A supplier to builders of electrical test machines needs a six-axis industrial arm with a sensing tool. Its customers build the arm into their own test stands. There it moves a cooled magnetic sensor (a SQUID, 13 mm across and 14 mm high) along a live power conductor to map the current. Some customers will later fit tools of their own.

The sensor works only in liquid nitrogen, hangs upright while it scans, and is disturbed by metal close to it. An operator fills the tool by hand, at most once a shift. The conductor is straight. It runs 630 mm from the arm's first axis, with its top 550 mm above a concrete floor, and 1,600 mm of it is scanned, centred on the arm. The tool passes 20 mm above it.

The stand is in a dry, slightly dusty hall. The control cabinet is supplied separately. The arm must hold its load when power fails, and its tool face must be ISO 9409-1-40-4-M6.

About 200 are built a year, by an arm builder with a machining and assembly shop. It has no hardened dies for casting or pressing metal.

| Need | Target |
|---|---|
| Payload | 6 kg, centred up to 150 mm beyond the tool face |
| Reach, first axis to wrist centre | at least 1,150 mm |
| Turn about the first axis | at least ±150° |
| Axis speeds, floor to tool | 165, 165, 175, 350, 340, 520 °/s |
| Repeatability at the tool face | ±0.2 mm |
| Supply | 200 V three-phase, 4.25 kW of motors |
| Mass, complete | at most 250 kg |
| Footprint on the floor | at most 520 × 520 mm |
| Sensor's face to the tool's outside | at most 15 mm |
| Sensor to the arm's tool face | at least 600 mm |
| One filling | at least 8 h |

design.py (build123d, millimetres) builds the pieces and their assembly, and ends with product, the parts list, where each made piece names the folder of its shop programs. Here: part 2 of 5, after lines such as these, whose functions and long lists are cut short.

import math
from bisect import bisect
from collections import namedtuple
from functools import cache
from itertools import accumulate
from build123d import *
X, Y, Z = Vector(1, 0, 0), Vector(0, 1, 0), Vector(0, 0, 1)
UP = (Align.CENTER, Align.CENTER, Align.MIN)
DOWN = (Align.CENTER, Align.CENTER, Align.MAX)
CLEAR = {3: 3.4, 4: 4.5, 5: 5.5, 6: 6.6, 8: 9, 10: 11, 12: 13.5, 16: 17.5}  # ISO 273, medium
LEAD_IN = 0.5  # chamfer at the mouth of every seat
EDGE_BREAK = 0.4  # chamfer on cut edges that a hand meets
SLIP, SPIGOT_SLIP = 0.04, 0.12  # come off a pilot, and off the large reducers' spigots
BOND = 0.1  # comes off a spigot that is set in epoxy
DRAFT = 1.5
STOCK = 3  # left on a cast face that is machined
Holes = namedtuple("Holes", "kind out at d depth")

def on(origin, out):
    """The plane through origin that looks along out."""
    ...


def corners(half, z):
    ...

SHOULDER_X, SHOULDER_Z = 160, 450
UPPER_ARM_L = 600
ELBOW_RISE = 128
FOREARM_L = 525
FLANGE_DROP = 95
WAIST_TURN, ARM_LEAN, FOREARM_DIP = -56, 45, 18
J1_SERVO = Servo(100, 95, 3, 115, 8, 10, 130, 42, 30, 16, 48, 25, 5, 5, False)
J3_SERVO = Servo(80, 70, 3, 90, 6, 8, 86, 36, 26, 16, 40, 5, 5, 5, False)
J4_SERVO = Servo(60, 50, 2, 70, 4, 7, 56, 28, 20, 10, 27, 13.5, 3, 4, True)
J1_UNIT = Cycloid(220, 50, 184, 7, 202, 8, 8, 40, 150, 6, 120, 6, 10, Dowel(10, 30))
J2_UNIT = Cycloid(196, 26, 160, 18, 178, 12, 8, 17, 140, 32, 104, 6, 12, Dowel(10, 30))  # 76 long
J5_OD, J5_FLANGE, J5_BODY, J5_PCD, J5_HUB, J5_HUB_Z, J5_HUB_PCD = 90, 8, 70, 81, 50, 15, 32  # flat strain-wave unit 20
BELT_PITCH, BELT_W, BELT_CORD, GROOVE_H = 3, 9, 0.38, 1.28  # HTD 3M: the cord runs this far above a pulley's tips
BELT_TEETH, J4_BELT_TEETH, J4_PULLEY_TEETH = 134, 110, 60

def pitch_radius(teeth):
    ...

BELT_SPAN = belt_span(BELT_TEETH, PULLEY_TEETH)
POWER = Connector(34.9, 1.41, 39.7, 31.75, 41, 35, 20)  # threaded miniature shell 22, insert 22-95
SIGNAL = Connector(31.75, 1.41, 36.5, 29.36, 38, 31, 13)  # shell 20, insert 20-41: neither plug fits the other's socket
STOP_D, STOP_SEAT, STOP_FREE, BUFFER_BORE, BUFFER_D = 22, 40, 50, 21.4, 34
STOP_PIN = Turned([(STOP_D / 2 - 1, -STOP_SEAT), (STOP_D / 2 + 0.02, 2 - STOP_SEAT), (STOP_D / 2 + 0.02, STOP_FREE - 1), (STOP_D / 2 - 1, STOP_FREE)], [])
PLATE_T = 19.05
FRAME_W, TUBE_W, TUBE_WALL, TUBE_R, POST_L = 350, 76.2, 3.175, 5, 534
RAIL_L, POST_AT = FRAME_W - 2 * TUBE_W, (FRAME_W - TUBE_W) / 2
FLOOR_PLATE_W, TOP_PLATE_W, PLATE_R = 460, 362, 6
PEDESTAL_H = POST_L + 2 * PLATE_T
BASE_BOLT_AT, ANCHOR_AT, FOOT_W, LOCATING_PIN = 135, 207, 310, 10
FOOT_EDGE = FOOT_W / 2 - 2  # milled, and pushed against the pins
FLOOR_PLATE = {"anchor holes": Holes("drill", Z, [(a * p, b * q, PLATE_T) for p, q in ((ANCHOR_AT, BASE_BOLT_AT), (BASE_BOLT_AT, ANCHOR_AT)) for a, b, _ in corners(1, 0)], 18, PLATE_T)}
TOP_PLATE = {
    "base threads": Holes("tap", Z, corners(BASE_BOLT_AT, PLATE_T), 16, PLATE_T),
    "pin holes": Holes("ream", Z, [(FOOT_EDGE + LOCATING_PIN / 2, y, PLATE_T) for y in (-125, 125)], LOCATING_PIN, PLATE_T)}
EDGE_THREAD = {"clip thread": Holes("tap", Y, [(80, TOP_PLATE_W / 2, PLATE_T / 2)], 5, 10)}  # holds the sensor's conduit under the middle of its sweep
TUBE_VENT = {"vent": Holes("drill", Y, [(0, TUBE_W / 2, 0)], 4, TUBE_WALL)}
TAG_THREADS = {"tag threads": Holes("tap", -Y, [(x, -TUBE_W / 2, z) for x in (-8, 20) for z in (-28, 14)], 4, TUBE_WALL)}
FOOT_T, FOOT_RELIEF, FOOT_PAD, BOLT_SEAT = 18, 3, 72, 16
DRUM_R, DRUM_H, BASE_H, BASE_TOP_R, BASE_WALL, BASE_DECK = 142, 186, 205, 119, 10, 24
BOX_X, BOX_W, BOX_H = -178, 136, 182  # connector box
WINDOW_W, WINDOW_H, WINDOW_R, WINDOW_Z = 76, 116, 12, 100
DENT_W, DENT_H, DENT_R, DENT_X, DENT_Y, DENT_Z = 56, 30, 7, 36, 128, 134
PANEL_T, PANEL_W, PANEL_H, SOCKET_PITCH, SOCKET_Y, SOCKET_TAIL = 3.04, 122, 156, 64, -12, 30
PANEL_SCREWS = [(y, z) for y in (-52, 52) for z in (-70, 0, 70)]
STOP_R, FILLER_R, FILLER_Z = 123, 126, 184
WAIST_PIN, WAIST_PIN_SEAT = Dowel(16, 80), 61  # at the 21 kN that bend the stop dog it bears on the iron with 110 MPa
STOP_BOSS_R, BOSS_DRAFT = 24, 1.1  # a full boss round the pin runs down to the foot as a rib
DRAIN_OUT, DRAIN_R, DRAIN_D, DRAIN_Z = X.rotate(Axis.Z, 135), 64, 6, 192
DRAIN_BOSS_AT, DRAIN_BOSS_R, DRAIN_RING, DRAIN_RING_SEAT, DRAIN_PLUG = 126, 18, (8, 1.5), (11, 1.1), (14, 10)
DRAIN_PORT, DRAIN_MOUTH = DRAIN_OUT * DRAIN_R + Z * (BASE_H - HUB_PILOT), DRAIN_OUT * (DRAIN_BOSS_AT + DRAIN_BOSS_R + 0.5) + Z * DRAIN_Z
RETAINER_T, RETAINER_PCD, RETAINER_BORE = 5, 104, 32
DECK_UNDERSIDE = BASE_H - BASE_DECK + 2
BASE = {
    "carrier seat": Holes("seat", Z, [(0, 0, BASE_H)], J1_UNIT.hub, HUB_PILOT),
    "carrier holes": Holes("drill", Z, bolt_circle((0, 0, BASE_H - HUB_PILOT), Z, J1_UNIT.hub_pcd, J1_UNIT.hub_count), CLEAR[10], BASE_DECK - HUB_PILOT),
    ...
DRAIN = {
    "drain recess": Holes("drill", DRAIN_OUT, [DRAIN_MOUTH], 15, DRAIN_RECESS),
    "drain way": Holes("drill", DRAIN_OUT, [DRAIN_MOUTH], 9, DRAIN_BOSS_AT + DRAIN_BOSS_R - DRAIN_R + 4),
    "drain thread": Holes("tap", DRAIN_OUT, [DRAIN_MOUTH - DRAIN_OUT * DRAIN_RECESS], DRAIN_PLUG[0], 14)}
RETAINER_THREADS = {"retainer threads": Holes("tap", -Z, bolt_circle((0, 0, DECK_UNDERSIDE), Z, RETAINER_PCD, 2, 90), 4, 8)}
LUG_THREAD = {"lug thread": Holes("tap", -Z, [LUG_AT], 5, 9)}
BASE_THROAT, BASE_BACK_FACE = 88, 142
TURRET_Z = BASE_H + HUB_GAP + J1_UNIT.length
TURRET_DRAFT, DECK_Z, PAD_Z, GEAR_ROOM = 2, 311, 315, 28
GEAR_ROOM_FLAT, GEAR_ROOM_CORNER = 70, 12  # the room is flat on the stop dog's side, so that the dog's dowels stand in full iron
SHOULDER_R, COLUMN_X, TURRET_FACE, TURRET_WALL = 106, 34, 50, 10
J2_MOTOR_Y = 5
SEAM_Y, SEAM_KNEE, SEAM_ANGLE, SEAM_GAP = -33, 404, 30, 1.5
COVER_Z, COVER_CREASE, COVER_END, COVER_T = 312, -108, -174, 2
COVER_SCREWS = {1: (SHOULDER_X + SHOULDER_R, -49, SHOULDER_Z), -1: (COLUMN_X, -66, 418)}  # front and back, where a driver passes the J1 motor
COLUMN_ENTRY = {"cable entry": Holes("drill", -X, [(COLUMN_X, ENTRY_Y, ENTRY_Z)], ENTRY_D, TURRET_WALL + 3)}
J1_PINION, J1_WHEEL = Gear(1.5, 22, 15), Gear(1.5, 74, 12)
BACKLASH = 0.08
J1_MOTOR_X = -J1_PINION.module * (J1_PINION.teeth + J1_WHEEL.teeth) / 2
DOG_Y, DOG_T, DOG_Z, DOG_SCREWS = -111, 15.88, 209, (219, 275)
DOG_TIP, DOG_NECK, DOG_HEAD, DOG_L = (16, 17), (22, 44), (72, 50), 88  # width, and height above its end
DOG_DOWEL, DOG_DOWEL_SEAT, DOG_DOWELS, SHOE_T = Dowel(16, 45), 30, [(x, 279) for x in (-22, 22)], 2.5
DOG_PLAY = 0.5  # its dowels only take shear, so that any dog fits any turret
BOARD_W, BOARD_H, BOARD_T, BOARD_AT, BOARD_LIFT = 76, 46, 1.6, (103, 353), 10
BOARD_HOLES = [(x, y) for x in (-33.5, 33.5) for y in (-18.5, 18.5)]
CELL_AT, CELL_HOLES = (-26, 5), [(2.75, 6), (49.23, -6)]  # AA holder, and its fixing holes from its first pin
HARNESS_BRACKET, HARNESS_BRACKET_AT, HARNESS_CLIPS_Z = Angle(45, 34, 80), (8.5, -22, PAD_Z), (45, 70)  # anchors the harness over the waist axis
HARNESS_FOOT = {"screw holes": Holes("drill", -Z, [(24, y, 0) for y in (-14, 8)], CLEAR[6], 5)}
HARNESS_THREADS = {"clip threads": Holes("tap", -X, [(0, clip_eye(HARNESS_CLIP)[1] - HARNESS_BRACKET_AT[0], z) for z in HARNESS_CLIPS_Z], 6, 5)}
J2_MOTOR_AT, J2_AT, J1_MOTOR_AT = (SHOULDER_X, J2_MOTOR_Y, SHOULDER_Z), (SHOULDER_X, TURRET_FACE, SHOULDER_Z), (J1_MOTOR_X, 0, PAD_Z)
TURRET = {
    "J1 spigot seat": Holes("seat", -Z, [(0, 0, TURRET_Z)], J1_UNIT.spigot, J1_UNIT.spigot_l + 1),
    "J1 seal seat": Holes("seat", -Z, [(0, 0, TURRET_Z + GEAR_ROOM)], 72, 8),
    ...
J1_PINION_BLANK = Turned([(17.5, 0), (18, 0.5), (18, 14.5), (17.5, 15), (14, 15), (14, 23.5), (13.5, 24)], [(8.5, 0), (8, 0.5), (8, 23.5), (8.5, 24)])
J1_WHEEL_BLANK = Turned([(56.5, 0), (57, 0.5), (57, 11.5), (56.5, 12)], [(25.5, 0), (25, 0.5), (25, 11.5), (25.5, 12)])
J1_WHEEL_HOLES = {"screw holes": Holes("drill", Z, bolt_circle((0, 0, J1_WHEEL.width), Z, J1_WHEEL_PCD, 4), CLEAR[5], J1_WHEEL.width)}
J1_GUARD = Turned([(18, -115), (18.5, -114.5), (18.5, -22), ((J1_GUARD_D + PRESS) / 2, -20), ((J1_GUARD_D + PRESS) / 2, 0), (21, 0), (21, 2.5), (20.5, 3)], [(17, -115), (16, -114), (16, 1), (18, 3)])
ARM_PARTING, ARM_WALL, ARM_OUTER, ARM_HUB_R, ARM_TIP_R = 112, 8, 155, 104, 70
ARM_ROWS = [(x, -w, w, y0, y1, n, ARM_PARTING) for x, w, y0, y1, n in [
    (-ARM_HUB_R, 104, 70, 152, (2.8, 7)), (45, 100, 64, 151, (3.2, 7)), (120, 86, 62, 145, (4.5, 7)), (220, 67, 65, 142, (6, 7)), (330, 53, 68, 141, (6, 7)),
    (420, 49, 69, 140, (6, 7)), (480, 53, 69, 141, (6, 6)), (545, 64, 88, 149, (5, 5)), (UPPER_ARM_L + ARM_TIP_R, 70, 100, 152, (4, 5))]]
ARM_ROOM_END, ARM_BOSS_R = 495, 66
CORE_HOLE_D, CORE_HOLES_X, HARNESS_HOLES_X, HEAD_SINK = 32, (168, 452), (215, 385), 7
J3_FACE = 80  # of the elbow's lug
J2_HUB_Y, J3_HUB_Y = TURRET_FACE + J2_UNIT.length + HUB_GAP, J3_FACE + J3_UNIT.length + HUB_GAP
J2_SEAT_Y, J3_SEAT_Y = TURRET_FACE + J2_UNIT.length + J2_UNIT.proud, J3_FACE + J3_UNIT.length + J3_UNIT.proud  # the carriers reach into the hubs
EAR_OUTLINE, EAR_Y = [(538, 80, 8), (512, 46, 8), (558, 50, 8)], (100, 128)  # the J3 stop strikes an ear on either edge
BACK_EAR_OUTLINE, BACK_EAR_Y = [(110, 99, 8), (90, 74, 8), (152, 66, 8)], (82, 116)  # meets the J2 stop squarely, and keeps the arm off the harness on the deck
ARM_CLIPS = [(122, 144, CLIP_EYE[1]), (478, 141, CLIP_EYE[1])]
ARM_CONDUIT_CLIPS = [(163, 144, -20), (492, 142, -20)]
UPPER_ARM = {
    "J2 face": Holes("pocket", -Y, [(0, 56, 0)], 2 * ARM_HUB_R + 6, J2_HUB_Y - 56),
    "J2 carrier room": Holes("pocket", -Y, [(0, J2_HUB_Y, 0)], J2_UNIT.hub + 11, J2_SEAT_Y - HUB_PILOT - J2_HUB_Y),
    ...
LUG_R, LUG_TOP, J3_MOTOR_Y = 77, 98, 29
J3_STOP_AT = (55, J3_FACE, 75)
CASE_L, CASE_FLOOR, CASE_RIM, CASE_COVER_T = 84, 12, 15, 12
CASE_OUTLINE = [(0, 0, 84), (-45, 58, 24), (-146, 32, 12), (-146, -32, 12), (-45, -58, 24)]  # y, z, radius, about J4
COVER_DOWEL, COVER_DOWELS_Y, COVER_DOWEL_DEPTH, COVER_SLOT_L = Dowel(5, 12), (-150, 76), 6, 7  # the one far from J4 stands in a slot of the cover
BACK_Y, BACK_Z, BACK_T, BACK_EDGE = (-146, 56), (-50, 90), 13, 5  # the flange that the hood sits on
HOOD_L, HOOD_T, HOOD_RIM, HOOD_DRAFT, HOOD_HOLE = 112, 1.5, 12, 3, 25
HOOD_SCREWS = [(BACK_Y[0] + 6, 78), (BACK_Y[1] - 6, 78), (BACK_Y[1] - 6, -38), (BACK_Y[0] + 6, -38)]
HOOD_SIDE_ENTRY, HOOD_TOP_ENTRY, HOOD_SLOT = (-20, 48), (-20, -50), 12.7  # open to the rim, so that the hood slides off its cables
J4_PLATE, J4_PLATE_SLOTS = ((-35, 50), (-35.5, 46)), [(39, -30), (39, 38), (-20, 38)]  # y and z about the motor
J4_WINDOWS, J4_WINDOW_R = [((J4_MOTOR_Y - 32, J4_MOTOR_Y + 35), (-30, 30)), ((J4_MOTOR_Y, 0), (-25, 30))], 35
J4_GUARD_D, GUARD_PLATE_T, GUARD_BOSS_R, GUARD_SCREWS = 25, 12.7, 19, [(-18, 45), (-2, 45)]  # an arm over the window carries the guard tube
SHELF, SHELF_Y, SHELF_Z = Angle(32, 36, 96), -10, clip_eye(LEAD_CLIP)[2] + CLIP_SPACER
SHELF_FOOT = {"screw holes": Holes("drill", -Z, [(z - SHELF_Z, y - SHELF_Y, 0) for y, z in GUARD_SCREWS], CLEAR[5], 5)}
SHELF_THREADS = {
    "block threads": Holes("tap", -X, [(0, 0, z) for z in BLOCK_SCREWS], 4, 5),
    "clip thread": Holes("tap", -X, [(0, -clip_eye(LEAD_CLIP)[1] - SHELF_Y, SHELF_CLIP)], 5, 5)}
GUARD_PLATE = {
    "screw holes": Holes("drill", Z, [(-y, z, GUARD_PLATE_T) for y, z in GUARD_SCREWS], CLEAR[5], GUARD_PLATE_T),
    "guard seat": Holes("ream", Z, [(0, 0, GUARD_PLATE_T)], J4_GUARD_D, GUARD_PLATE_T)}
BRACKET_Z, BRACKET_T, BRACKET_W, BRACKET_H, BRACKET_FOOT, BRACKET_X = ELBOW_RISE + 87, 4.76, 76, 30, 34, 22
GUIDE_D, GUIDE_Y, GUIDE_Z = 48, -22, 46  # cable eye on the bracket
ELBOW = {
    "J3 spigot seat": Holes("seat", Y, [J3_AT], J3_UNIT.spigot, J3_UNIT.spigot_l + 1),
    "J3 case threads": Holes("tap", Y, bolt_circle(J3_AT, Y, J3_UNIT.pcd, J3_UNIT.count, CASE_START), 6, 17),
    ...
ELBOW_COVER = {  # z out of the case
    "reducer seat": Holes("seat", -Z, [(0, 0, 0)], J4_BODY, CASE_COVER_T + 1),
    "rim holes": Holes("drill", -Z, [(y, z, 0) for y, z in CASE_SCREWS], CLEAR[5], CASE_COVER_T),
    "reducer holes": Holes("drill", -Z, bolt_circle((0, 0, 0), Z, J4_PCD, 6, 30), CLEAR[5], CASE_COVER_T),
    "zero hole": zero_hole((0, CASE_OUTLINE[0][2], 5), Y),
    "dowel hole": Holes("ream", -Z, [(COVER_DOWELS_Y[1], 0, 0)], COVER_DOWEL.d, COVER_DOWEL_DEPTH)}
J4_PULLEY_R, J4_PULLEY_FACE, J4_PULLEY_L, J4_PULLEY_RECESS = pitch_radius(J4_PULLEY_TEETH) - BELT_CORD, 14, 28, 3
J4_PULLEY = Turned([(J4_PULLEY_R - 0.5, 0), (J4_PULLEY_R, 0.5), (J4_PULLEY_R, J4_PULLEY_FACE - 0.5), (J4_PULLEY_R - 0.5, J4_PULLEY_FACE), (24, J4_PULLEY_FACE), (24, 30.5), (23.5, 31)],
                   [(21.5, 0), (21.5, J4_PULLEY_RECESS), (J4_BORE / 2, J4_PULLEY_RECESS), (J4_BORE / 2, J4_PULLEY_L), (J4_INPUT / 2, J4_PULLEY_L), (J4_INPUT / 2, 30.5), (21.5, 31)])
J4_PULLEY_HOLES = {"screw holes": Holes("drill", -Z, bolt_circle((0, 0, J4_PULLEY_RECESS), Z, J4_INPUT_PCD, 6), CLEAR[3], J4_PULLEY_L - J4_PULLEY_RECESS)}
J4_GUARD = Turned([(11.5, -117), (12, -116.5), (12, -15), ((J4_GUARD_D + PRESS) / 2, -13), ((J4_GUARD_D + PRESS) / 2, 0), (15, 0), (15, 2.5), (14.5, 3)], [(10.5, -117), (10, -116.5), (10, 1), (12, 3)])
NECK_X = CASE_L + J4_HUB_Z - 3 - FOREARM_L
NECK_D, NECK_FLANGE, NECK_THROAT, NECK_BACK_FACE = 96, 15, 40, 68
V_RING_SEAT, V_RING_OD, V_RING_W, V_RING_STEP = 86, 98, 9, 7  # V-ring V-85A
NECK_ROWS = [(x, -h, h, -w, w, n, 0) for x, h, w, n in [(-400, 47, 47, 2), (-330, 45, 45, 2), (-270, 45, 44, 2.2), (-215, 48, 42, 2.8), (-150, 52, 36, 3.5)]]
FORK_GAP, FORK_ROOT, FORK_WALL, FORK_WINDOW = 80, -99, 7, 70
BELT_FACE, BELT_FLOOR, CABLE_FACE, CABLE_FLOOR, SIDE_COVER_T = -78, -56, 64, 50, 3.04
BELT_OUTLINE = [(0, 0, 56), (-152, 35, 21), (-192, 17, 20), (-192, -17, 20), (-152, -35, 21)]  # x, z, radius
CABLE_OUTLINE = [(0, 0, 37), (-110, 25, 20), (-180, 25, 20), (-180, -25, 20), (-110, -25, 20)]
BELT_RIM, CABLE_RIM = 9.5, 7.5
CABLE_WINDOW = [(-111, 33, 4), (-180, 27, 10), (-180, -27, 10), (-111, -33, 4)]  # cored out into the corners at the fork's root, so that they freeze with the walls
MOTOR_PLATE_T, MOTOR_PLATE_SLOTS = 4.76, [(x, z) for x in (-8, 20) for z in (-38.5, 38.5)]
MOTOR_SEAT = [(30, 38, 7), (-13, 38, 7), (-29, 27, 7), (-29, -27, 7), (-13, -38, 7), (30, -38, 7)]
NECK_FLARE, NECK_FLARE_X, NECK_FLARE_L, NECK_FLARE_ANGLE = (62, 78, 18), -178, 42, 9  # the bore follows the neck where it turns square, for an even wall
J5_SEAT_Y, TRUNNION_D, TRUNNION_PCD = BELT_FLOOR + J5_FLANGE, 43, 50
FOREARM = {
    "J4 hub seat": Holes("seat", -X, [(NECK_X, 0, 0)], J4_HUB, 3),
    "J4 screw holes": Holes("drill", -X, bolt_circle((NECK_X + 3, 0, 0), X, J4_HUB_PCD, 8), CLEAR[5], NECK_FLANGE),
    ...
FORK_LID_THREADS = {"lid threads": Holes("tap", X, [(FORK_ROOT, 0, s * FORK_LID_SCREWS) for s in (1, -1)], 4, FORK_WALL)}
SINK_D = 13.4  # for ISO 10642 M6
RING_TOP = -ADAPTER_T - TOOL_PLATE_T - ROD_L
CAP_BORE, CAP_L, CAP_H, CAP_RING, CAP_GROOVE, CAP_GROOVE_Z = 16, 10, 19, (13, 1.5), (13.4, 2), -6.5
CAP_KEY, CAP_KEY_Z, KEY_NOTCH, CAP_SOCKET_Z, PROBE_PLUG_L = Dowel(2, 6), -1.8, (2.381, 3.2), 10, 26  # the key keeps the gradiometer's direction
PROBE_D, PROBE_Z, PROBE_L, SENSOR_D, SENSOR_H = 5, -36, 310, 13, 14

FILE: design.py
CAP_HOLES = {
    "stem hole": Holes("drill", -Z, [(0, 0, -CAP_L)], PROBE_D + BOND, CAP_L + CAP_SOCKET_Z + 4),
    "socket thread": Holes("tap", Y, [(0, 9.5, CAP_SOCKET_Z)], 7, 8),
    "key hole": Holes("ream", Y, [(0, CAP_BORE / 2, CAP_KEY_Z)], CAP_KEY.d, 4.6)}
THIN_WALL = 1
SLEEVE_D, GROMMET_LIP, GROMMET_WALL, SENSOR_LEAD = 32, 1.3, 2.4, 3
SLEEVE_TIE_AT, SLEEVE_HEADING = (130, 208, 360), Vector(0.6, 0.05, 1).normalized()  # beside the turret, where the conduit leaves the shoulder's sleeve

# ---- Where each link stands
AT_BASE = Pos(0, 0, PEDESTAL_H)
AT_TURRET = AT_BASE * Rot(0, 0, WAIST_TURN)
AT_ARM = AT_TURRET * Pos(SHOULDER_X, 0, SHOULDER_Z) * Rot(0, ARM_LEAN - 90, 0)
AT_ELBOW = AT_ARM * Pos(UPPER_ARM_L, 0, 0) * Rot(0, 90 - ARM_LEAN + FOREARM_DIP, 0)
AT_FOREARM = AT_ELBOW * Pos(FOREARM_L, 0, ELBOW_RISE)
AT_WRIST = AT_FOREARM * Rot(0, -FOREARM_DIP, 0)
AT_TOOL = AT_WRIST * Pos(0, 0, -FLANGE_DROP) * Rot(0, 0, -WAIST_TURN)
AT_CRYOSTAT = AT_TOOL * Pos(0, 0, RING_TOP)


# ================================================================ Features

def machine(*tables):
    """Cuts the tables' holes, pockets and seats out of the part being built."""
    for table in tables:
        for holes in table.values():
            with Locations(*[Location(on(p, holes.out)) for p in holes.at]):
                r = holes.d / 2
                Cylinder(r, holes.depth, align=DOWN, mode=Mode.SUBTRACT)
                if holes.kind == "seat":
                    Cone(r, r + LEAD_IN, LEAD_IN, align=DOWN, mode=Mode.SUBTRACT)
                if holes.kind == "sink":
                    Cone(r, SINK_D / 2, SINK_D / 2 - r, align=DOWN, mode=Mode.SUBTRACT)


def block(x, y, z, mode=Mode.ADD):
    """A box between pairs of coordinates."""
    with Locations((sum(x) / 2, sum(y) / 2, sum(z) / 2)):
        Box(abs(x[1] - x[0]), abs(y[1] - y[0]), abs(z[1] - z[0]), mode=mode)


def disc(d, z0, z1, mode=Mode.ADD, at=Plane.XY):
    with Locations(Location(at.offset(min(z0, z1)))):
        Cylinder(d / 2, abs(z1 - z0), align=UP, mode=mode)


def bore(d, z0, z1, at=Plane.XY):
    disc(d, z0, z1, Mode.SUBTRACT, at)


def ring_of_holes(d, pcd, count, z0, z1, start=0):
    with PolarLocations(pcd / 2, count, start):
        bore(d, z0, z1)


def outline(circles, grow=0):
    """The face that a band encloses, laid anticlockwise round circles (u, v, radius)."""
    rings = [(Vector(u, v), r + grow) for u, v, r in circles]
    normals = []
    for (a, ra), (b, rb) in zip(rings, rings[1:] + rings[:1]):
        normals.append(math.atan2((b - a).Y, (b - a).X) - math.acos((ra - rb) / (b - a).length))
    spot = lambda k, angle: rings[k][0] + Vector(math.cos(angle), math.sin(angle)) * rings[k][1]
    edges = []
    for k, leave in enumerate(normals):
        arrive = normals[k - 1]
        edges.append(Edge.make_three_point_arc(spot(k, arrive), spot(k, arrive + (leave - arrive) % math.tau / 2), spot(k, leave)))
        edges.append(Edge.make_line(spot(k, leave), spot((k + 1) % len(rings), leave)))
    return Face(Wire(edges))


def oblong(u, v, r):
    """The corner circles of a rounded rectangle between pairs of coordinates."""
    return [(u[1] - r, v[1] - r, r), (u[0] + r, v[1] - r, r), (u[0] + r, v[0] + r, r), (u[1] - r, v[0] + r, r)]


def side(y):
    """The plane at y, drawn in x and z."""
    return Plane.XZ.offset(-y)


def lean(length, angle=DRAFT):
    return abs(length) * math.tan(math.radians(angle))


def half_section(shape):
    """The sketch that a turned piece is revolved from; a third number rounds that corner."""
    points = [p[:2] for p in shape.outside + shape.inside[::-1]]
    if not shape.inside:
        points.append((0, shape.outside[-1][1]))
    if points[-1][0] == 0:
        points.append((0, shape.outside[0][1]))
    with BuildSketch(Plane.XZ, mode=Mode.PRIVATE) as sketch:
        Polygon(*points, align=None)
        for r, z, radius in (p for p in shape.outside if len(p) == 3):
            fillet(sketch.vertices().sort_by_distance((r, z, 0))[0], radius)
    return sketch.sketch


def tooth_gaps(gear):
    """The gaps of a 20 degree involute spur gear with a tooth on +x."""
    pitch_r, pressure = gear.module * gear.teeth / 2, math.radians(20)
    base_r, root_r, out_r = pitch_r * math.cos(pressure), pitch_r - 1.25 * gear.module, pitch_r + 1.2 * gear.module
    involute = lambda a: math.tan(a) - a
    half = lambda r: (math.pi * gear.module / 2 + BACKLASH) / (2 * pitch_r) - involute(pressure) + involute(math.acos(min(base_r / r, 1)))
    flank = lambda s: [Vector(r * math.cos(half(r)), s * r * math.sin(half(r))) for r in (root_r, pitch_r, out_r)]
    left, right = flank(1), flank(-1)
    gap = Face(Wire([Edge.make_three_point_arc(*right), Edge.make_line(right[2], left[2]), Edge.make_three_point_arc(*left[::-1]), Edge.make_line(left[0], right[0])]))
    return [gap.rotate(Axis.Z, 360 * (k + 0.5) / gear.teeth) for k in range(gear.teeth)]


def keyway_top(servo):
    """From the axis to the floor of the hub's keyway, DIN 6885."""
    return servo.shaft / 2 + {3: 1.4, 5: 2.3, 6: 2.8}[servo.key]


def keyway(servo, z0, z1):
    block((0, keyway_top(servo)), (-servo.key / 2, servo.key / 2), (z0, z1), Mode.SUBTRACT)


def section(x, y0, y1, z0, z1, n, mid, slope, side):
    """The outline across X at x: y0 to y1 wide at height mid, z0 to z1 high. n: 2 an ellipse, 3 full, 6 nearly square; (above, below) if they differ. Both halves lean in from mid by slope, the draft."""
    y, half, edges = (y0 + y1) / 2, (y1 - y0) / 2, []
    for high, power in zip((z1 - mid, z0 - mid), n if isinstance(n, tuple) else (n, n)):
        if abs(high) < 1e-6:
            edges.append(Edge.make_line((x, y1, mid), (x, y0, mid)))
            continue
        lean = min(slope * abs(high), 0.6 * half)
        turns = [k * math.pi / 400 for k in range(401)]
        rise = [abs(math.sin(t)) ** (2 / power) if 0 < k < 400 else 0 for k, t in enumerate(turns)]
        fine = [Vector(x, y + (half - lean * r) * math.copysign(abs(math.cos(t)) ** (2 / power), math.cos(t)), mid + high * r) for t, r in zip(turns, rise)]
        run = [0, *accumulate((b - a).length for a, b in zip(fine, fine[1:]))]
        spots = [(bisect(run, s := run[-1] * k / 12) - 1, s) for k in range(1, 12)]
        points = [fine[0], *(fine[i] + (fine[i + 1] - fine[i]) * ((s - run[i]) / (run[i + 1] - run[i])) for i, s in spots), fine[-1]]
        ways = [Vector(0, -lean, way * high).normalized() * (run[-1] / 12) for way in (1, -1)]
        edges.append(Edge.make_spline(points, ways, parameters=list(range(13)), scale=False))
    return Wire([edges[side < 0], Edge.make_line((x, y0, mid), (x, y1, mid))] if side else edges)


def rounded(s, depth, how):
    """Rows that close the end s over depth: a "dome", a barrel about "y" or "z" (which narrows at its tip, for draft), or "flat" with an edge of that radius."""
    x, y0, y1, z0, z1, n, mid = s
    y, out = (y0 + y1) / 2, []
    for f in (0.12, 0.2, 0.3, 0.4, 0.5, 0.6, 0.7, 0.8, 0.87, 0.93, 0.97, 0.99, 1):
        fy, fz = {"dome": (f, f), "y": (1, f), "z": (f, 1 - (1 - f) ** 4 * 1.3), "flat": (1, 1)}[how]
        edge = abs(depth) * (1 - f) * (how == "flat")
        out.append((x + depth * (1 - math.sqrt(1 - f * f)), y + (y0 - y) * fy + edge, y + (y1 - y) * fy - edge, mid + (z0 - mid) * fz + edge, mid + (z1 - mid) * fz - edge, n, mid))
    return out


def even(rows):
    """Rows at even steps, on curves that pass through the given ones and never overshoot them: a loft through uneven sections bulges."""
    flat = [(*r[:5], *(r[5] if isinstance(r[5], tuple) else (r[5], r[5])), r[6]) for r in rows]
    steps = [math.hypot(b[0] - a[0], max(abs(v - u) for u, v in zip(a[1:5], b[1:5]))) for a, b in zip(flat, flat[1:])]
    rates = [[(v - u) / h for u, v in zip(a, b)] for a, b, h in zip(flat, flat[1:], steps)]
    slopes = [rates[0], *([2 * p * q / (p + q) if p * q > 0 else 0 for p, q in zip(a, b)] for a, b in zip(rates, rates[1:])), rates[-1]]
    out, count = [], min(max(round(sum(steps) / 15), 20), 40)
    for i in range(count):
        s, k = i * sum(steps) / (count - 1), 0
        while k < len(steps) - 1 and s > steps[k]:
            s, k = s - steps[k], k + 1
        t, h = s / steps[k], steps[k]
        r = [(1 + 2 * t) * (1 - t) ** 2 * a + t * (1 - t) ** 2 * h * p + t * t * (3 - 2 * t) * b + t * t * (t - 1) * h * q for a, b, p, q in zip(flat[k], flat[k + 1], slopes[k], slopes[k + 1])]
        out.append((*r[:5], (r[5], r[6]), r[7]))
    return out


def laid(rows, wall, start, end, past):
    rows = [(*r[:5], r[5] if len(r) > 5 else 2.5, r[6] if len(r) > 6 else (r[3] + r[4]) / 2) for r in rows]
    if wall:
        slope = lambda k, i: (rows[min(k + 1, len(rows) - 1)][i] - rows[max(k - 1, 0)][i]) / (rows[min(k + 1, len(rows) - 1)][0] - rows[max(k - 1, 0)][0])
        rows = [(r[0], *(r[i] + wall * math.hypot(1, slope(k, i)) * (1 if i % 2 else -1) for i in range(1, 5)), *r[5:]) for k, r in enumerate(rows)]
    for way, how in ((1, start), (-1, end)):
        first, rest = (rows[0], rows[1:]) if way > 0 else (rows[-1], rows[-2::-1])
        first = (first[0] + way * (wall if how else -past * bool(wall)), *first[1:])
        rows = ((rounded(first, way * max(how[0] - wall, 1), how[1]) if how else [first]) + rest)[::way]
    return even(rows)


def body(rows, wall=0.0, start=None, end=None, side=0, past=1.0, draft=1.5, at=Plane.XY):
    """A smooth solid along X through rows (x, y0, y1, z0, z1, n, mid); n and mid may be left off; mid = z0 (a flat bottom) is for solid bodies with square or dome ends only.
    start, end: (depth, "dome", "y", "z" or "flat") closes that end inside the first or last x, round or with an edge radius, and the next row lies further in than depth; None cuts it square and leaves it open.
    With wall: the room inside, which runs past an open end. side: 1 or -1 gives only what lies above or below mid; a room then reaches 1 past it, so that a half shell is the one less the other. at: where X, Y and Z lie."""
    rows = [(*r[:6], r[6] - side * bool(wall)) for r in laid(rows, wall, start, end, past)]
    near = [(rows[max(k - 1, 0)], rows[min(k + 1, len(rows) - 1)]) for k in range(len(rows))]
    steep = [min(math.hypot(1, max(abs(b[1] - a[1]), abs(b[2] - a[2])) / (b[0] - a[0])), 4) for a, b in near]
    return Solid.make_loft([at * section(*r, math.tan(math.radians(draft)) * s, side) for r, s in zip(rows, steep)])


LENGTHWISE = Plane((0, 0, 0), x_dir=X, z_dir=Y)  # a link's rows: along x, parted across y


# ================================================================ Pedestal

def plate_outline(width):
    with BuildSketch(mode=Mode.PRIVATE) as square:
        RectangleRounded(width, width, PLATE_R)
    return square.face()


def make_floor_plate():
    with BuildPart() as plate:
        extrude(plate_outline(FLOOR_PLATE_W), PLATE_T)
        chamfer(plate.edges().group_by(Axis.Z)[-1], EDGE_BREAK)
        machine(FLOOR_PLATE)
    return plate.part


def make_top_plate():
    with BuildPart() as plate:
        extrude(plate_outline(TOP_PLATE_W), PLATE_T)
        chamfer(plate.edges().filter_by(Plane.XY), EDGE_BREAK)
        machine(TOP_PLATE, EDGE_THREAD)
    return plate.part


def square_tube(length, *tables):
    with BuildPart() as tube:
        with BuildSketch():
            RectangleRounded(TUBE_W, TUBE_W, TUBE_R)
            RectangleRounded(TUBE_W - 2 * TUBE_WALL, TUBE_W - 2 * TUBE_WALL, TUBE_R - TUBE_WALL, mode=Mode.SUBTRACT)
        extrude(amount=length / 2, both=True)
        machine(*tables)
    return tube.part


def make_post():
    return square_tube(POST_L, TUBE_VENT)


def make_rail():
    return square_tube(RAIL_L, TUBE_VENT)


def make_front_rail():
    return square_tube(RAIL_L, TAG_THREADS)


# ================================================================ Base

@cache
def base_skin():
    """The base as cast: a square foot on four pads, the drum with its two ribs, and the connector box."""
    with BuildPart() as skin:
        with BuildSketch(Plane.XY.offset(FOOT_RELIEF)):
            RectangleRounded(FOOT_W, FOOT_W, 16)
        extrude(amount=FOOT_T - FOOT_RELIEF, taper=DRAFT)
        fillet(skin.edges().group_by(Axis.Z)[-1], 2.5)
        with BuildSketch(Plane.XZ) as drum:
            Polygon((0, FOOT_T - 1), (DRUM_R + 9, FOOT_T - 1), (DRUM_R, FOOT_T + 3), (DRUM_R - lean(DRUM_H - FOOT_T, 1.1), DRUM_H), (BASE_TOP_R, BASE_H), (BASE_TOP_R - 1, BASE_H + STOCK), (0, BASE_H + STOCK), align=None)
            fillet(drum.vertices().sort_by_distance((DRUM_R, DRUM_H, 0))[0], 18)
            fillet(drum.vertices().sort_by_distance((DRUM_R, FOOT_T + 3, 0))[0], 8)
        revolve(axis=Axis.Z)
        rise = BASE_H + STOCK - FOOT_T + 1
        for centre, r in ((Y * STOP_R, STOP_BOSS_R), (DRAIN_OUT * DRAIN_BOSS_AT, DRAIN_BOSS_R)):
            with Locations(centre + Z * (FOOT_T - 1)):
                Cone(r + lean(rise, BOSS_DRAFT), r, rise, align=UP)
        with BuildPart() as box:
            extrude(Plane.XY.offset(FOOT_RELIEF) * outline(oblong((BOX_X - STOCK - 3, -100), (-BOX_W / 2 - 2, BOX_W / 2 + 2), 10)), BOX_H - FOOT_RELIEF, taper=1.1)
            fillet(box.edges().group_by(Axis.Z)[-1], 5)
        with BuildSketch(Plane.XY.offset(FOOT_RELIEF)):
            with GridLocations(FOOT_W - FOOT_PAD, FOOT_W - FOOT_PAD, 2, 2):
                RectangleRounded(FOOT_PAD, FOOT_PAD, 16)
        extrude(amount=-FOOT_RELIEF - STOCK, taper=DRAFT)
    return skin.part


@cache
def base_room():
    """The cable room, open below and through the deck"""
    with BuildPart() as room:
        with BuildSketch(Plane.XZ) as wall:
            Polygon((0, -30), (DRUM_R - BASE_WALL, -30), (DRUM_R - BASE_WALL - 3, 140), (104, BASE_H - BASE_DECK), (BASE_THROAT / 2, BASE_H - BASE_DECK), (BASE_THROAT / 2, BASE_H + 30), (0, BASE_H + 30), align=None)
            fillet(wall.vertices().filter_by(lambda v: v.X > 100 and v.Y > 0), 15)
        revolve(axis=Axis.Z)
        block((-DRUM_R, DRUM_R), (8 - DENT_Y, DRUM_R), (-30, BASE_H + 30), Mode.INTERSECT)
        with Locations((0, STOP_R)):  # leaves a boss round the stop pin
            bore(2 * STOP_BOSS_R, BASE_H - WAIST_PIN_SEAT - 14, BASE_H)
        extrude(Plane.YZ.offset(BOX_X + 14) * outline(oblong((-50, 50), (28, BOX_H - 16), 12)), 80, dir=X)
        fillet(room.edges().group_by(Axis.X)[0], 4)
        with BuildSketch(Plane.YZ.offset(BOX_X)):
            with Locations((0, WINDOW_Z)):
                RectangleRounded(WINDOW_W, WINDOW_H, WINDOW_R)
        extrude(amount=16, both=True)
    return room.part


def base_recesses():
    with BuildPart() as recesses:
        with BuildSketch(side(-DENT_Y)):
            with Locations((-DENT_X, DENT_Z), (DENT_X, DENT_Z)):
                RectangleRounded(DENT_W, DENT_H, DENT_R)
        extrude(amount=16)
    return recesses.part


def make_base():
    with BuildPart() as base:
        add(base_skin())
        add(base_room(), mode=Mode.SUBTRACT)
        block((BOX_X, FOOT_EDGE), (-FOOT_W, FOOT_W), (0, BASE_H), Mode.INTERSECT)
        add(base_recesses(), mode=Mode.SUBTRACT)
        bore(BASE_BACK_FACE, DECK_UNDERSIDE - 8, DECK_UNDERSIDE)
        machine(BASE, DRAIN, RETAINER_THREADS, LUG_THREAD)
        drain = DRAIN["drain way"]
        with Locations(Location(on(DRAIN_MOUTH - DRAIN_OUT * drain.depth, -DRAIN_OUT))):
            Cone(drain.d / 2, 0, 0.3 * drain.d, align=UP, mode=Mode.SUBTRACT)
    return base.part


SOCKETS = {SIGNAL: (SOCKET_Y, -SOCKET_PITCH / 2), POWER: (SOCKET_Y, SOCKET_PITCH / 2)}  # the plate's y points down
PANEL = {"socket threads": Holes("tap", -Z, [(u + a, v + b, 0) for c, (u, v) in SOCKETS.items() for a, b, _ in corners(c.screws / 2, 0)], 3, PANEL_T)}


def make_connector_plate():
    with BuildPart() as plate:
        with BuildSketch():
            RectangleRounded(PANEL_W, PANEL_H, 5)
            with Locations(*PANEL_SCREWS):
                Circle(CLEAR[5] / 2, mode=Mode.SUBTRACT)
            for c, centre in SOCKETS.items():
                with Locations(centre):
                    Circle(c.shell / 2 + 0.25, mode=Mode.SUBTRACT)
        extrude(amount=PANEL_T)
        machine(PANEL)
    return plate.part


def make_cable_retainer():
    """Keeps the harness on the waist axis, below the reducer, and lets it twist"""
    with BuildPart() as plate:
        with BuildSketch():
            add(outline([(0, RETAINER_PCD / 2, 9), (-4, 0, 26), (0, -RETAINER_PCD / 2, 9), (4, 0, 26)]))
            Circle(RETAINER_BORE / 2, mode=Mode.SUBTRACT)
            with PolarLocations(RETAINER_PCD / 2, 2, 90):
                Circle(2.5, mode=Mode.SUBTRACT)
        extrude(amount=RETAINER_T)
    return plate.part


# ================================================================ Turret

def cover_outline(y, wall=0):
    """The section that the column and its cover share, at y."""
    slope = math.radians(42)  # of the column's front
    foot_x = SHOULDER_X + ((SHOULDER_R - 14) + (COVER_Z + 14 - SHOULDER_Z) * math.cos(slope)) / math.sin(slope)
    circles = [(SHOULDER_X, SHOULDER_Z, SHOULDER_R), (COLUMN_X + 50, 478, 50), (COLUMN_X + 14, COVER_Z + 14, 14), (foot_x, COVER_Z + 14, 14)]
    return side(y) * outline(circles, -lean(y, TURRET_DRAFT) - wall)


def behind_seam(gap=0):
    """The face, in y and z, of all that lies on the cover's side of the seam."""
    low = DECK_Z - 4
    foot_y = SEAM_Y - lean(SEAM_KNEE - low, SEAM_ANGLE)
    points = [(SEAM_Y - gap, 600), (-200, 600), (-200, low - 4), (foot_y - gap, low), (SEAM_Y - gap, SEAM_KNEE)]
    return Plane.YZ * Face(Wire.make_polygon(points))


@cache
def cover_body(wall):
    """The shoulder cover's outside, or with its wall the room inside."""
    end = [(SHOULDER_X, SHOULDER_Z - 4, 62), (COLUMN_X + 48, 450, 34), (COLUMN_X + 24, COVER_Z + 24, 10), (142, COVER_Z + 24, 10)]
    with BuildPart() as solid:
        loft([cover_outline(SEAM_Y + 5 + wall, wall), cover_outline(COVER_CREASE + wall / 4, wall), side(COVER_END + wall) * outline(end, -0.7 * wall)], ruled=True)
        fillet(solid.edges().group_by(Axis.Y)[0], 5 - wall)
    return solid.part


def cover_screw_planes():
    """On the cover's front and back, square to its drafted wall."""
    return [Plane((x - way * lean(y, TURRET_DRAFT), y, z), x_dir=Z, z_dir=(way, -lean(1, TURRET_DRAFT), 0)) for way, (x, y, z) in COVER_SCREWS.items()]


@cache
def turret_skin():
    """The turret as cast: a round foot that flows forward into the leaning column and the shoulder drum."""
    foot_r = J1_UNIT.od / 2
    column = [(SHOULDER_X, SHOULDER_Z, SHOULDER_R), (COLUMN_X + 50, 478, 50), (COLUMN_X + 14, 250, 14), (75.4, 250, 14)]
    deck = oblong((-150, 90), (240, DECK_Z), 8)
    plan = [(178, 36, 19), (-22, 3, 97), (-22, -3, 97), (178, -76, 19)]
    with BuildPart() as envelope:
        foot = outline([(x, y, foot_r - 1) for x, y, _ in corners(0.5, 0)])
        loft([Pos(0, 0, TURRET_Z + 4) * foot, Pos(0, 0, DECK_Z + 6) * outline([(178, 28, 19), *plan[1:]]), Pos(0, 0, 400) * outline([(x + 90 * (x > 0), y, r) for x, y, r in plan]), Pos(0, 0, 570) * outline([(x + 110 * (x > 0), y, r) for x, y, r in plan])], ruled=True)
    with BuildPart() as skin:
        for circles in (column, deck):
            loft([side(y) * outline(circles, -lean(y, TURRET_DRAFT)) for y in (-120, 0, 120)], ruled=True)
        add(envelope.part, mode=Mode.INTERSECT)
        extrude(behind_seam(), 300, both=True, mode=Mode.SUBTRACT)
        with BuildSketch(Plane.YZ) as flank:
            Polygon((TURRET_FACE + STOCK, 600), (TURRET_FACE + STOCK, 335), (66, DECK_Z - 3), (200, DECK_Z - 8), (200, 600), align=None)
        extrude(amount=300, both=True, mode=Mode.SUBTRACT)
        disc(2 * foot_r, TURRET_Z - 6, TURRET_Z + 26)
        with BuildSketch(Plane.YZ):
            Polygon((0, TURRET_Z - 5.5), (-120, TURRET_Z - 2.5), (-120, 240), (120, 240), (120, TURRET_Z - 2.5), align=None)
        extrude(amount=120, both=True, mode=Mode.SUBTRACT)
        pads = [((J1_MOTOR_X - 53, 25), (TURRET_Z + 30, PAD_Z + STOCK + 1), -54, 54),  # J1 motor
                ((150, 198), (309, 345), -13, TURRET_FACE),  # front lug
                ((-DOG_HEAD[0] / 2 - 5, DOG_HEAD[0] / 2 + 5), (TURRET_Z - 1, DOG_Z + DOG_L + 6), DOG_Y - 2.5, 1)]  # stop dog
        for x, z, y0, y1 in pads:
            loft([side(y) * outline(oblong(x, z, 5), -lean(y)) for y in (y0, 0, y1)], ruled=True)
    return skin.part


@cache
def turret_room():
    """The motor's bay in the column"""
    with BuildPart() as room:
        extrude(cover_outline(J2_MOTOR_Y - STOCK, TURRET_WALL), 130, dir=-Y)
        fillet(room.edges().group_by(Axis.Y)[-1], 3)
    return room.part


@cache
def turret_tabs():
    """Two tabs reach under the cover, for its screws."""
    with BuildPart() as tabs:
        for way, (x, y, z) in COVER_SCREWS.items():
            block((x, x - 15 * way), (y - 9, J2_MOTOR_Y), (z - 9, z + 9))
        loft([cover_outline(0, COVER_T), cover_outline(COVER_CREASE, COVER_T)], ruled=True, mode=Mode.INTERSECT)
    return tabs.part


def gear_room():
    """Its outline on the turret's foot"""
    with BuildSketch(Plane.XY.offset(TURRET_Z)) as room:
        Circle(J1_UNIT.spigot / 2)
        with Locations((0, -GEAR_ROOM_FLAT)):
            Rectangle(J1_UNIT.od, J1_UNIT.od, align=(Align.CENTER, Align.MAX), mode=Mode.SUBTRACT)
        fillet(room.vertices().group_by(Axis.Y)[0], GEAR_ROOM_CORNER)
    return room.sketch.face()


def make_turret():
    with BuildPart() as turret:
        add(turret_skin())
        add(turret_room(), mode=Mode.SUBTRACT)
        add(turret_tabs())
        block((-200, 200), (-200, 200), (200, TURRET_Z), Mode.SUBTRACT)
        block((-200, 27), (-60, 60), (PAD_Z, PAD_Z + 10), Mode.SUBTRACT)
        block((-40, 40), (DOG_Y - 10, DOG_Y), (TURRET_Z, DECK_Z), Mode.SUBTRACT)
        bore(2 * SHOULDER_R + 6, 0, 10, on(J2_AT, Y))
        extrude(gear_room(), GEAR_ROOM, dir=Z, mode=Mode.SUBTRACT)
        machine(TURRET, COLUMN_ENTRY)
        for plane in cover_screw_planes():
            bore(5, 0, -COVER_T - 8, plane)
    return turret.part


def make_shoulder_cover():
    with BuildPart() as cover:
        add(cover_body(0))
        add(cover_body(COVER_T), mode=Mode.SUBTRACT)
        extrude(behind_seam(SEAM_GAP), 300, both=True, mode=Mode.INTERSECT)
        for plane in cover_screw_planes():
            bore(CLEAR[5], 1, -5, plane)
    return cover.part


STOP_DOG = {
    "shoe thread": Holes("tap", Z, [(0, DOG_SCREWS[0] - DOG_Z, DOG_T)], 6, DOG_T),
    "screw hole": Holes("drill", Z, [(0, DOG_SCREWS[1] - DOG_Z, DOG_T)], CLEAR[8], DOG_T),
    "dowel holes": Holes("drill", Z, [(x, z - DOG_Z, DOG_T) for x, z in DOG_DOWELS], DOG_DOWEL.d + DOG_PLAY, DOG_T)}


def make_stop_dog():
    edge = [(width / 2, y) for width, y in ((DOG_TIP[0], 0), DOG_TIP, DOG_NECK, DOG_HEAD, (DOG_HEAD[0], DOG_L))]
    with BuildPart() as dog:
        with BuildSketch() as shape:
            Polygon(*edge, *[(-x, y) for x, y in edge[::-1]], align=None)
            fillet(shape.vertices().group_by(Axis.Y)[2], 8)
            fillet(shape.vertices().filter_by(lambda v: abs(v.X) > DOG_HEAD[0] / 2 - 1), 4)
        extrude(amount=DOG_T)
        machine(STOP_DOG)
    return dog.part


def make_stop_pin():
    with BuildPart() as pin:
        revolve(half_section(STOP_PIN), Axis.Z)
    return pin.part

def make_j1_pinion():
    with BuildPart() as pinion:
        revolve(half_section(J1_PINION_BLANK), Axis.Z)
        extrude(tooth_gaps(J1_PINION), J1_PINION.width, dir=Z, mode=Mode.SUBTRACT)
        keyway(J1_SERVO, 0, 30)
    return pinion.part


def make_j1_centre_gear():
    with BuildPart() as wheel:
        revolve(half_section(J1_WHEEL_BLANK), Axis.Z)
        extrude(tooth_gaps(J1_WHEEL), J1_WHEEL.width, dir=Z, mode=Mode.SUBTRACT)
        machine(J1_WHEEL_HOLES)
    return wheel.part


def make_j1_guard_tube():
    with BuildPart() as tube:
        revolve(half_section(J1_GUARD), Axis.Z)
    return tube.part


def bent_angle(angle, *tables):
    """The foot lies on z = 0 and runs along x; the upright's outer face is x = 0."""
    t = BRACKET_T
    with BuildPart() as bracket:
        with BuildSketch(Plane.XZ) as shape:
            Polygon((0, 0), (angle.foot, 0), (angle.foot, t), (t, t), (t, angle.upright), (0, angle.upright), align=None)
            for corner, radius in ((0, 2 * t), (t, t)):
                fillet(shape.vertices().sort_by_distance((corner, corner, 0))[0], radius)
        extrude(amount=angle.width / 2, both=True)
        machine(*tables)
    return bracket.part


def make_harness_bracket():
    return bent_angle(HARNESS_BRACKET, HARNESS_FOOT, HARNESS_THREADS)


def make_battery_board():
    with BuildPart() as board:
        with BuildSketch():
            Rectangle(BOARD_W, BOARD_H)
            with Locations(*BOARD_HOLES):
                Circle(1.6, mode=Mode.SUBTRACT)
            with Locations(CELL_AT), Locations(*CELL_HOLES):
                Circle(1.32, mode=Mode.SUBTRACT)
        extrude(amount=BOARD_T)
    return board.part


# ================================================================ Upper arm

@cache
def upper_arm_skin():
    with BuildPart() as skin:
        add(body(ARM_ROWS, start=(ARM_HUB_R, "z"), end=(ARM_TIP_R, "z"), at=LENGTHWISE))
        rise = ARM_OUTER + STOCK - ARM_PARTING - 2
        for x, foot, top in ((0, 92, ARM_BOSS_R), (UPPER_ARM_L, 62, 49)):
            with Locations(Location(on((x, ARM_PARTING + 2, 0), Y))):
                Cone(foot, top, rise, align=UP)
        with Locations(*[Location(on((x, y + STOCK, z), Y)) for x, y, z in ARM_CLIPS + ARM_CONDUIT_CLIPS]):
            Cone(14, 10, 12, align=DOWN)
        ears = [([(x, way * z, r) for x, z, r in EAR_OUTLINE[::way]], EAR_Y) for way in (1, -1)]
        for ear, (y0, y1) in (*ears, (BACK_EAR_OUTLINE, BACK_EAR_Y)):
            loft([side(y) * outline(ear, -lean(y - ARM_PARTING)) for y in (y0, ARM_PARTING, y1)], ruled=True)
    return skin.part


@cache
def upper_arm_room():
    """The hollow from the shoulder's boss to the elbow's hub, with its core holes and the ways for the harness."""
    rows = [*ARM_ROWS[:6], (ARM_ROOM_END, *ARM_ROWS[6][1:3], 72, *ARM_ROWS[6][4:])]
    with BuildPart() as room:
        add(body(rows, ARM_WALL, start=(ARM_HUB_R, "z"), end=(24, "dome"), at=LENGTHWISE))
        bore(2 * ARM_BOSS_R, 0, ARM_OUTER, on((0, 0, 0), Y))
        bore(2 * (ARM_HUB_R + 12), 0, J2_HUB_Y + 12, on((0, 0, 0), Y))
        bore(J2_UNIT.hub + 28, 0, J2_SEAT_Y + 12, on((0, 0, 0), Y))
        block((-200, -45), (0, ARM_OUTER), (-200, 200), Mode.SUBTRACT)
        for x in CORE_HOLES_X:
            disc(CORE_HOLE_D, 35, ARM_PARTING, at=on((x, 0, 0), Y))
        with BuildSketch(side(ARM_PARTING)):  # for the harness
            with Locations(*[(x, 0) for x in HARNESS_HOLES_X]):
                SlotOverall(2 * CORE_HOLE_D, CORE_HOLE_D)
        extrude(amount=-58)
    return room.part


@cache
def upper_arm_eyes():
    """The cored middle of each hub, through which the reducers are greased"""
    with BuildPart() as eyes:
        disc(72, 35, 180, at=on((0, 0, 0), Y))
        disc(44, 75, 180, at=on((UPPER_ARM_L, 0, 0), Y))
    return eyes.part


def make_upper_arm():
    with BuildPart() as arm:
        add(upper_arm_skin())
        add(upper_arm_room(), mode=Mode.SUBTRACT)
        add(upper_arm_eyes(), mode=Mode.SUBTRACT)
        block((-200, 800), (ARM_OUTER, ARM_OUTER + 20), (-200, 200), Mode.SUBTRACT)
        machine(UPPER_ARM)
    return arm.part


# ================================================================ Elbow

def across_case(x):
    """The plane at x, drawn in y and z about the J4 axis."""
    return Plane((x, 0, ELBOW_RISE), x_dir=Y, z_dir=X)


@cache
def elbow_skin():
    """The elbow as cast: the pear-shaped belt case, its back flange, and the lug that carries J3."""
    with BuildPart() as skin:
        loft([across_case(x) * outline(CASE_OUTLINE, lean(CASE_L - x, 1.1) * (1 if x < CASE_L else -1)) for x in (-STOCK, CASE_L + STOCK)], ruled=True)
        with BuildPart() as flange:
            extrude(across_case(-STOCK) * outline(oblong(BACK_Y, BACK_Z, 8)), BACK_T + STOCK, taper=DRAFT)
            fillet(flange.edges().group_by(Axis.X)[-1], BACK_EDGE)
        with BuildPart() as lug:
            extrude(side(J3_MOTOR_Y - 5) * outline([(0, 0, LUG_R), (J3_STOP_AT[0] + 2, J3_STOP_AT[2], 21), (-STOCK, LUG_TOP - 8, 8)]), J3_FACE - J3_MOTOR_Y + 10, dir=Y)
            with BuildSketch(Plane.XY):
                y0, y1, slim = J3_MOTOR_Y - 4, J3_FACE + 4, lean(90, 1.1)
                Polygon((-STOCK, y0), (90, y0 + slim), (90, y1 - slim), (-STOCK, y1), (-90, y1 - slim), (-90, y0 + slim), align=None)
            extrude(amount=100, both=True, mode=Mode.INTERSECT)
            loft([side(y) * outline([(0, 0, r), (30, 90, r + 8)]) for y, r in ((J3_MOTOR_Y - 6, 50), (J3_FACE + 6, 104))], mode=Mode.INTERSECT)
            with BuildSketch(Plane.XZ):
                Polygon((-STOCK, LUG_R - 0.3), (-STOCK, LUG_TOP + 5), (-60, LUG_TOP + 5), (-60, LUG_R - 2), align=None)
            extrude(amount=100, both=True, mode=Mode.SUBTRACT)
        extrude(Plane.YZ * outline(oblong((-46, 36), (BRACKET_Z - 16, BRACKET_Z + 2.8), 4)), BRACKET_X + BRACKET_FOOT + 2, taper=1.1)
    return skin.part


@cache
def elbow_room():
    """The dry room of the J4 belt, with a boss round the J3 stop pin"""
    with BuildPart() as room:
        extrude(across_case(CASE_FLOOR) * outline([(0, 0, 84 - CASE_RIM), (-45, 50, 16), (-131, 20, 12), (-131, -20, 12), (-45, -50, 16)]), CASE_L + 20, dir=X)
        fillet(room.edges().group_by(Axis.X)[0], 4)
        bore(STOP_D + 10, 0, -STOP_SEAT - 12, on(J3_STOP_AT, Y))
    return room.part


def j4_window():
    with BuildSketch(across_case(0), mode=Mode.PRIVATE) as window:
        Circle(J4_WINDOW_R)
        add([outline(oblong(y, z, 7)) for y, z in J4_WINDOWS])
    return window.sketch.face()


def make_elbow_housing():
    with BuildPart() as housing:
        add(elbow_skin())
        add(elbow_room(), mode=Mode.SUBTRACT)
        block((CASE_L, CASE_L + 10), (-200, 200), (0, 300), Mode.SUBTRACT)
        block((-LUG_R, 0), (-200, 200), (ELBOW_RISE + BACK_Z[0] - 1, 300), Mode.SUBTRACT)
        block((BACK_T + 4, CASE_L), (-80, 80), (BRACKET_Z, 300), Mode.SUBTRACT)
        block((-100, 100), (J3_FACE, 100), (-100, LUG_TOP + 1), Mode.SUBTRACT)
        block((-100, 100), (0, J3_MOTOR_Y), (-100, J3_SERVO.side / 2 + 1), Mode.SUBTRACT)
        extrude(j4_window(), CASE_FLOOR + 1, dir=X, mode=Mode.SUBTRACT)
        machine(ELBOW)
    return housing.part


def cover_dowel_slot():
    """Points at the round dowel hole, and takes up the scatter of their distance."""
    with BuildSketch(on((COVER_DOWELS_Y[0], 0, 0), -Z), mode=Mode.PRIVATE) as slot:
        SlotOverall(COVER_SLOT_L, COVER_DOWEL.d + SLIP)
    return slot.sketch.face()


def make_elbow_cover():
    with BuildPart() as cover:
        extrude(outline(CASE_OUTLINE), CASE_COVER_T, dir=Z)
        fillet(cover.edges().group_by(Axis.Z)[-1], 2)
        machine(ELBOW_COVER)
        extrude(cover_dowel_slot(), COVER_DOWEL_DEPTH, dir=Z, mode=Mode.SUBTRACT)
    return cover.part


@cache
def hood_body(wall):
    """The hood's outside, or with its wall the room inside; z points back from the belt case."""
    with BuildPart() as solid:
        rim = oblong((-BACK_Y[1] + HOOD_RIM, -BACK_Y[0] - HOOD_RIM), (BACK_Z[0] + HOOD_RIM, BACK_Z[1] - HOOD_RIM), 14)
        extrude(outline(rim, -wall), HOOD_L - wall, taper=HOOD_DRAFT)
        fillet(solid.edges().group_by(Axis.Z)[-1], 6 - wall)
    return solid.part


def make_motor_hood():
    with BuildPart() as hood:
        add(hood_body(0))
        extrude(outline(oblong((-BACK_Y[1], -BACK_Y[0]), BACK_Z, 8)), HOOD_T, dir=Z)
        add(hood_body(HOOD_T), mode=Mode.SUBTRACT)
        with Locations(*[(-y, z) for y, z in HOOD_SCREWS]):
            bore(CLEAR[4], 0, HOOD_T)
        for place in AT_GROMMETS:
            bore(HOOD_HOLE, -3, 3, Plane(AT_HOOD.inverse() * place))
        block((-BACK_Y[1], 2 * HOOD_RIM - BACK_Y[1]), (HOOD_SIDE_ENTRY[1] - HOOD_SLOT / 2, HOOD_SIDE_ENTRY[1] + HOOD_SLOT / 2), (0, HOOD_RIM), Mode.SUBTRACT)
        block((-HOOD_TOP_ENTRY[1] - HOOD_SLOT / 2, -HOOD_TOP_ENTRY[1] + HOOD_SLOT / 2), (BACK_Z[1] - 2 * HOOD_RIM, BACK_Z[1]), (0, HOOD_RIM), Mode.SUBTRACT)
    return hood.part


def bracket_face():
    """The bracket's upright, in y and z: a plate with a cable eye."""
    with BuildSketch(mode=Mode.PRIVATE) as face:
        with Locations((-5, 2 * BRACKET_T)):
            Rectangle(BRACKET_W, BRACKET_H - 2 * BRACKET_T, align=(Align.CENTER, Align.MIN))
        with Locations((GUIDE_Y, GUIDE_Z)):
            Circle(GUIDE_D / 2 + 5)
            Circle(GUIDE_D / 2, mode=Mode.SUBTRACT)
    return face.sketch


def make_cable_bracket():
    t = BRACKET_T
    with BuildPart() as bracket:
        with BuildSketch(side(-5)):
            with Locations((2 * t, 2 * t)):
                Circle(2 * t)
                Circle(t, mode=Mode.SUBTRACT)
            Rectangle(2 * t, 2 * t, align=Align.MIN, mode=Mode.INTERSECT)
            with Locations((2 * t, 0)):
                Rectangle(BRACKET_FOOT - 2 * t, t, align=Align.MIN)
        extrude(amount=BRACKET_W / 2, both=True)
        extrude(Plane.YZ * bracket_face(), t, dir=X)
        with Locations(*[(x - BRACKET_X, y) for x, y, _ in ELBOW["bracket threads"].at]):
            bore(CLEAR[5], 0, t)
    return bracket.part


def pulley_grooves(teeth):
    """For an HTD 3M belt, with a groove on +x."""
    with BuildSketch(mode=Mode.PRIVATE) as groove:
        Polygon((0.3, 1.08), (-GROOVE_H, 0.86), (-GROOVE_H, -0.86), (0.3, -1.08), align=None)
        fillet(groove.vertices().sort_by(Axis.X)[:2], 0.88)
    return [Rot(0, 0, 360 * k / teeth) * Pos(pitch_radius(teeth) - BELT_CORD, 0) * groove.face() for k in range(teeth)]


def make_j4_pulley():
    with BuildPart() as pulley:
        revolve(half_section(J4_PULLEY), Axis.Z)
        extrude(pulley_grooves(J4_PULLEY_TEETH), J4_PULLEY_FACE, dir=Z, mode=Mode.SUBTRACT)
        machine(J4_PULLEY_HOLES)
    return pulley.part


def motor_plate(circles, slots):
    """Slides in its slots to tension a belt"""
    with BuildPart() as plate:
        with BuildSketch():
            add(outline(circles))
            Circle(J4_SERVO.pilot / 2 + 0.15, mode=Mode.SUBTRACT)
            with PolarLocations(J4_SERVO.pcd / 2, 4, 45):
                Circle(CLEAR[4] / 2, mode=Mode.SUBTRACT)
            with Locations(*slots):
                SlotOverall(CLEAR[4] + 4, CLEAR[4], mode=Mode.SUBTRACT)
        extrude(amount=MOTOR_PLATE_T)
    return plate.part


def make_j4_motor_plate():
    return motor_plate(oblong(*J4_PLATE, 8), J4_PLATE_SLOTS)


def make_j4_guard_plate():
    with BuildPart() as plate:
        extrude(outline([(0, 0, GUARD_BOSS_R), *[(-y, z, 8) for y, z in GUARD_SCREWS]]), GUARD_PLATE_T, dir=Z)
        machine(GUARD_PLATE)
    return plate.part


def make_terminal_shelf():
    return bent_angle(SHELF, SHELF_FOOT, SHELF_THREADS)


def make_j4_guard_tube():
    with BuildPart() as tube:
        revolve(half_section(J4_GUARD), Axis.Z)
    return tube.part


# ================================================================ Forearm

@cache
def forearm_skin():
    """The forearm as cast, before the fork is cored out: neck, belt case and cable cheek."""
    with BuildPart() as skin:
        widest = side(0) * outline(BELT_OUTLINE, lean(BELT_FACE))
        extrude(widest, STOCK - BELT_FACE, taper=DRAFT)
        extrude(-widest, FORK_GAP / 2 - 0.5, taper=DRAFT)
        fillet(skin.edges().group_by(Axis.Y)[-1], 8)
        extrude(-(side(20) * outline(CABLE_OUTLINE, lean(CABLE_FACE - 20))), CABLE_FACE + STOCK - 20, taper=DRAFT)
        add(body(NECK_ROWS, at=LENGTHWISE))
        with BuildSketch(Plane.XY):
            Polygon((NECK_X - 5, 0), (-384, 0), (-384, 42), (-396, NECK_D / 2), (NECK_X - 5, NECK_D / 2), align=None)
        revolve(axis=Axis.X)
        with BuildSketch(Plane.XY):
            Polygon((NECK_X - 4.5, 0), (NECK_X - 3, 60), (NECK_X - 9, 60), (NECK_X - 9, -60), (NECK_X - 3, -60), align=None)
        extrude(amount=60, both=True, mode=Mode.SUBTRACT)
    return skin.part


@cache
def fork_gap():
    with BuildPart() as gap:
        block((FORK_ROOT, 90), (-FORK_GAP / 2, FORK_GAP / 2), (-80, 80))
        fillet(gap.edges().filter_by(Axis.Z).group_by(Axis.X)[0], 2.5)
    return gap.part


@cache
def forearm_room():
    """The neck's bore, the motor's bay and the pockets under both covers"""
    with BuildPart() as room:
        with BuildSketch(Plane.XY):
            inner = NECK_X + NECK_FLANGE + 2
            Polygon((NECK_X - 40, 0), (FORK_ROOT + 5, 0), (FORK_ROOT + 5, FORK_WINDOW / 2), (-215, FORK_WINDOW / 2), (-300, 38), (inner, 39), (inner, NECK_THROAT / 2), (NECK_X - 40, NECK_THROAT / 2), align=None)
        revolve(axis=Axis.X)
        with BuildSketch(Plane.YZ.offset(NECK_FLARE_X)):
            RectangleRounded(*NECK_FLARE)
        extrude(amount=-NECK_FLARE_L, taper=NECK_FLARE_ANGLE)
        front = FORK_ROOT - FORK_WALL
        extrude(side(BELT_FLOOR + 14) * outline([(front - 6, 43, 6), (-152, 36, 13), (-190, 18, 13), (-190, -18, 13), (-152, -36, 13), (front - 6, -43, 6)]), 73, dir=Y)
        extrude(side(BELT_FLOOR - 5) * outline(oblong((-BELT_SPAN - 34, front - 1), (-33, 33), 5)), 30, dir=Y)
        extrude(side(20) * outline(CABLE_WINDOW), CABLE_FLOOR - 15, dir=Y)
        extrude(side(BELT_FLOOR - 2) * outline(BELT_OUTLINE, -BELT_RIM), 45, dir=-Y)
        extrude(side(CABLE_FLOOR + 2) * outline(CABLE_OUTLINE, -CABLE_RIM), 40, dir=Y)
        disc(J5_BODY - 8, -70, -30, at=on((0, 0, 0), Y))
        disc(TRUNNION_D - 8, 30, 60, at=on((0, 0, 0), Y))
    return room.part


def make_forearm():
    with BuildPart() as forearm:
        add(forearm_skin())
        add(fork_gap(), mode=Mode.SUBTRACT)
        add(forearm_room(), mode=Mode.SUBTRACT)
        block((NECK_X, 100), (BELT_FACE, CABLE_FACE), (-100, 100), Mode.INTERSECT)
        extrude(Pos(-BELT_SPAN, 0, 0) * (side(BELT_FLOOR) * outline(MOTOR_SEAT)), 2.5, dir=-Y, mode=Mode.SUBTRACT)
        bore(NECK_BACK_FACE, NECK_FLANGE, NECK_FLANGE + 6, on((NECK_X, 0, 0), X))
        with BuildSketch(on((NECK_X, 0, 0), X)):
            Circle(NECK_D)
            Circle(V_RING_SEAT / 2, mode=Mode.SUBTRACT)
        extrude(amount=V_RING_STEP, mode=Mode.SUBTRACT)
        machine(FOREARM, FORK_LID_THREADS)
    return forearm.part
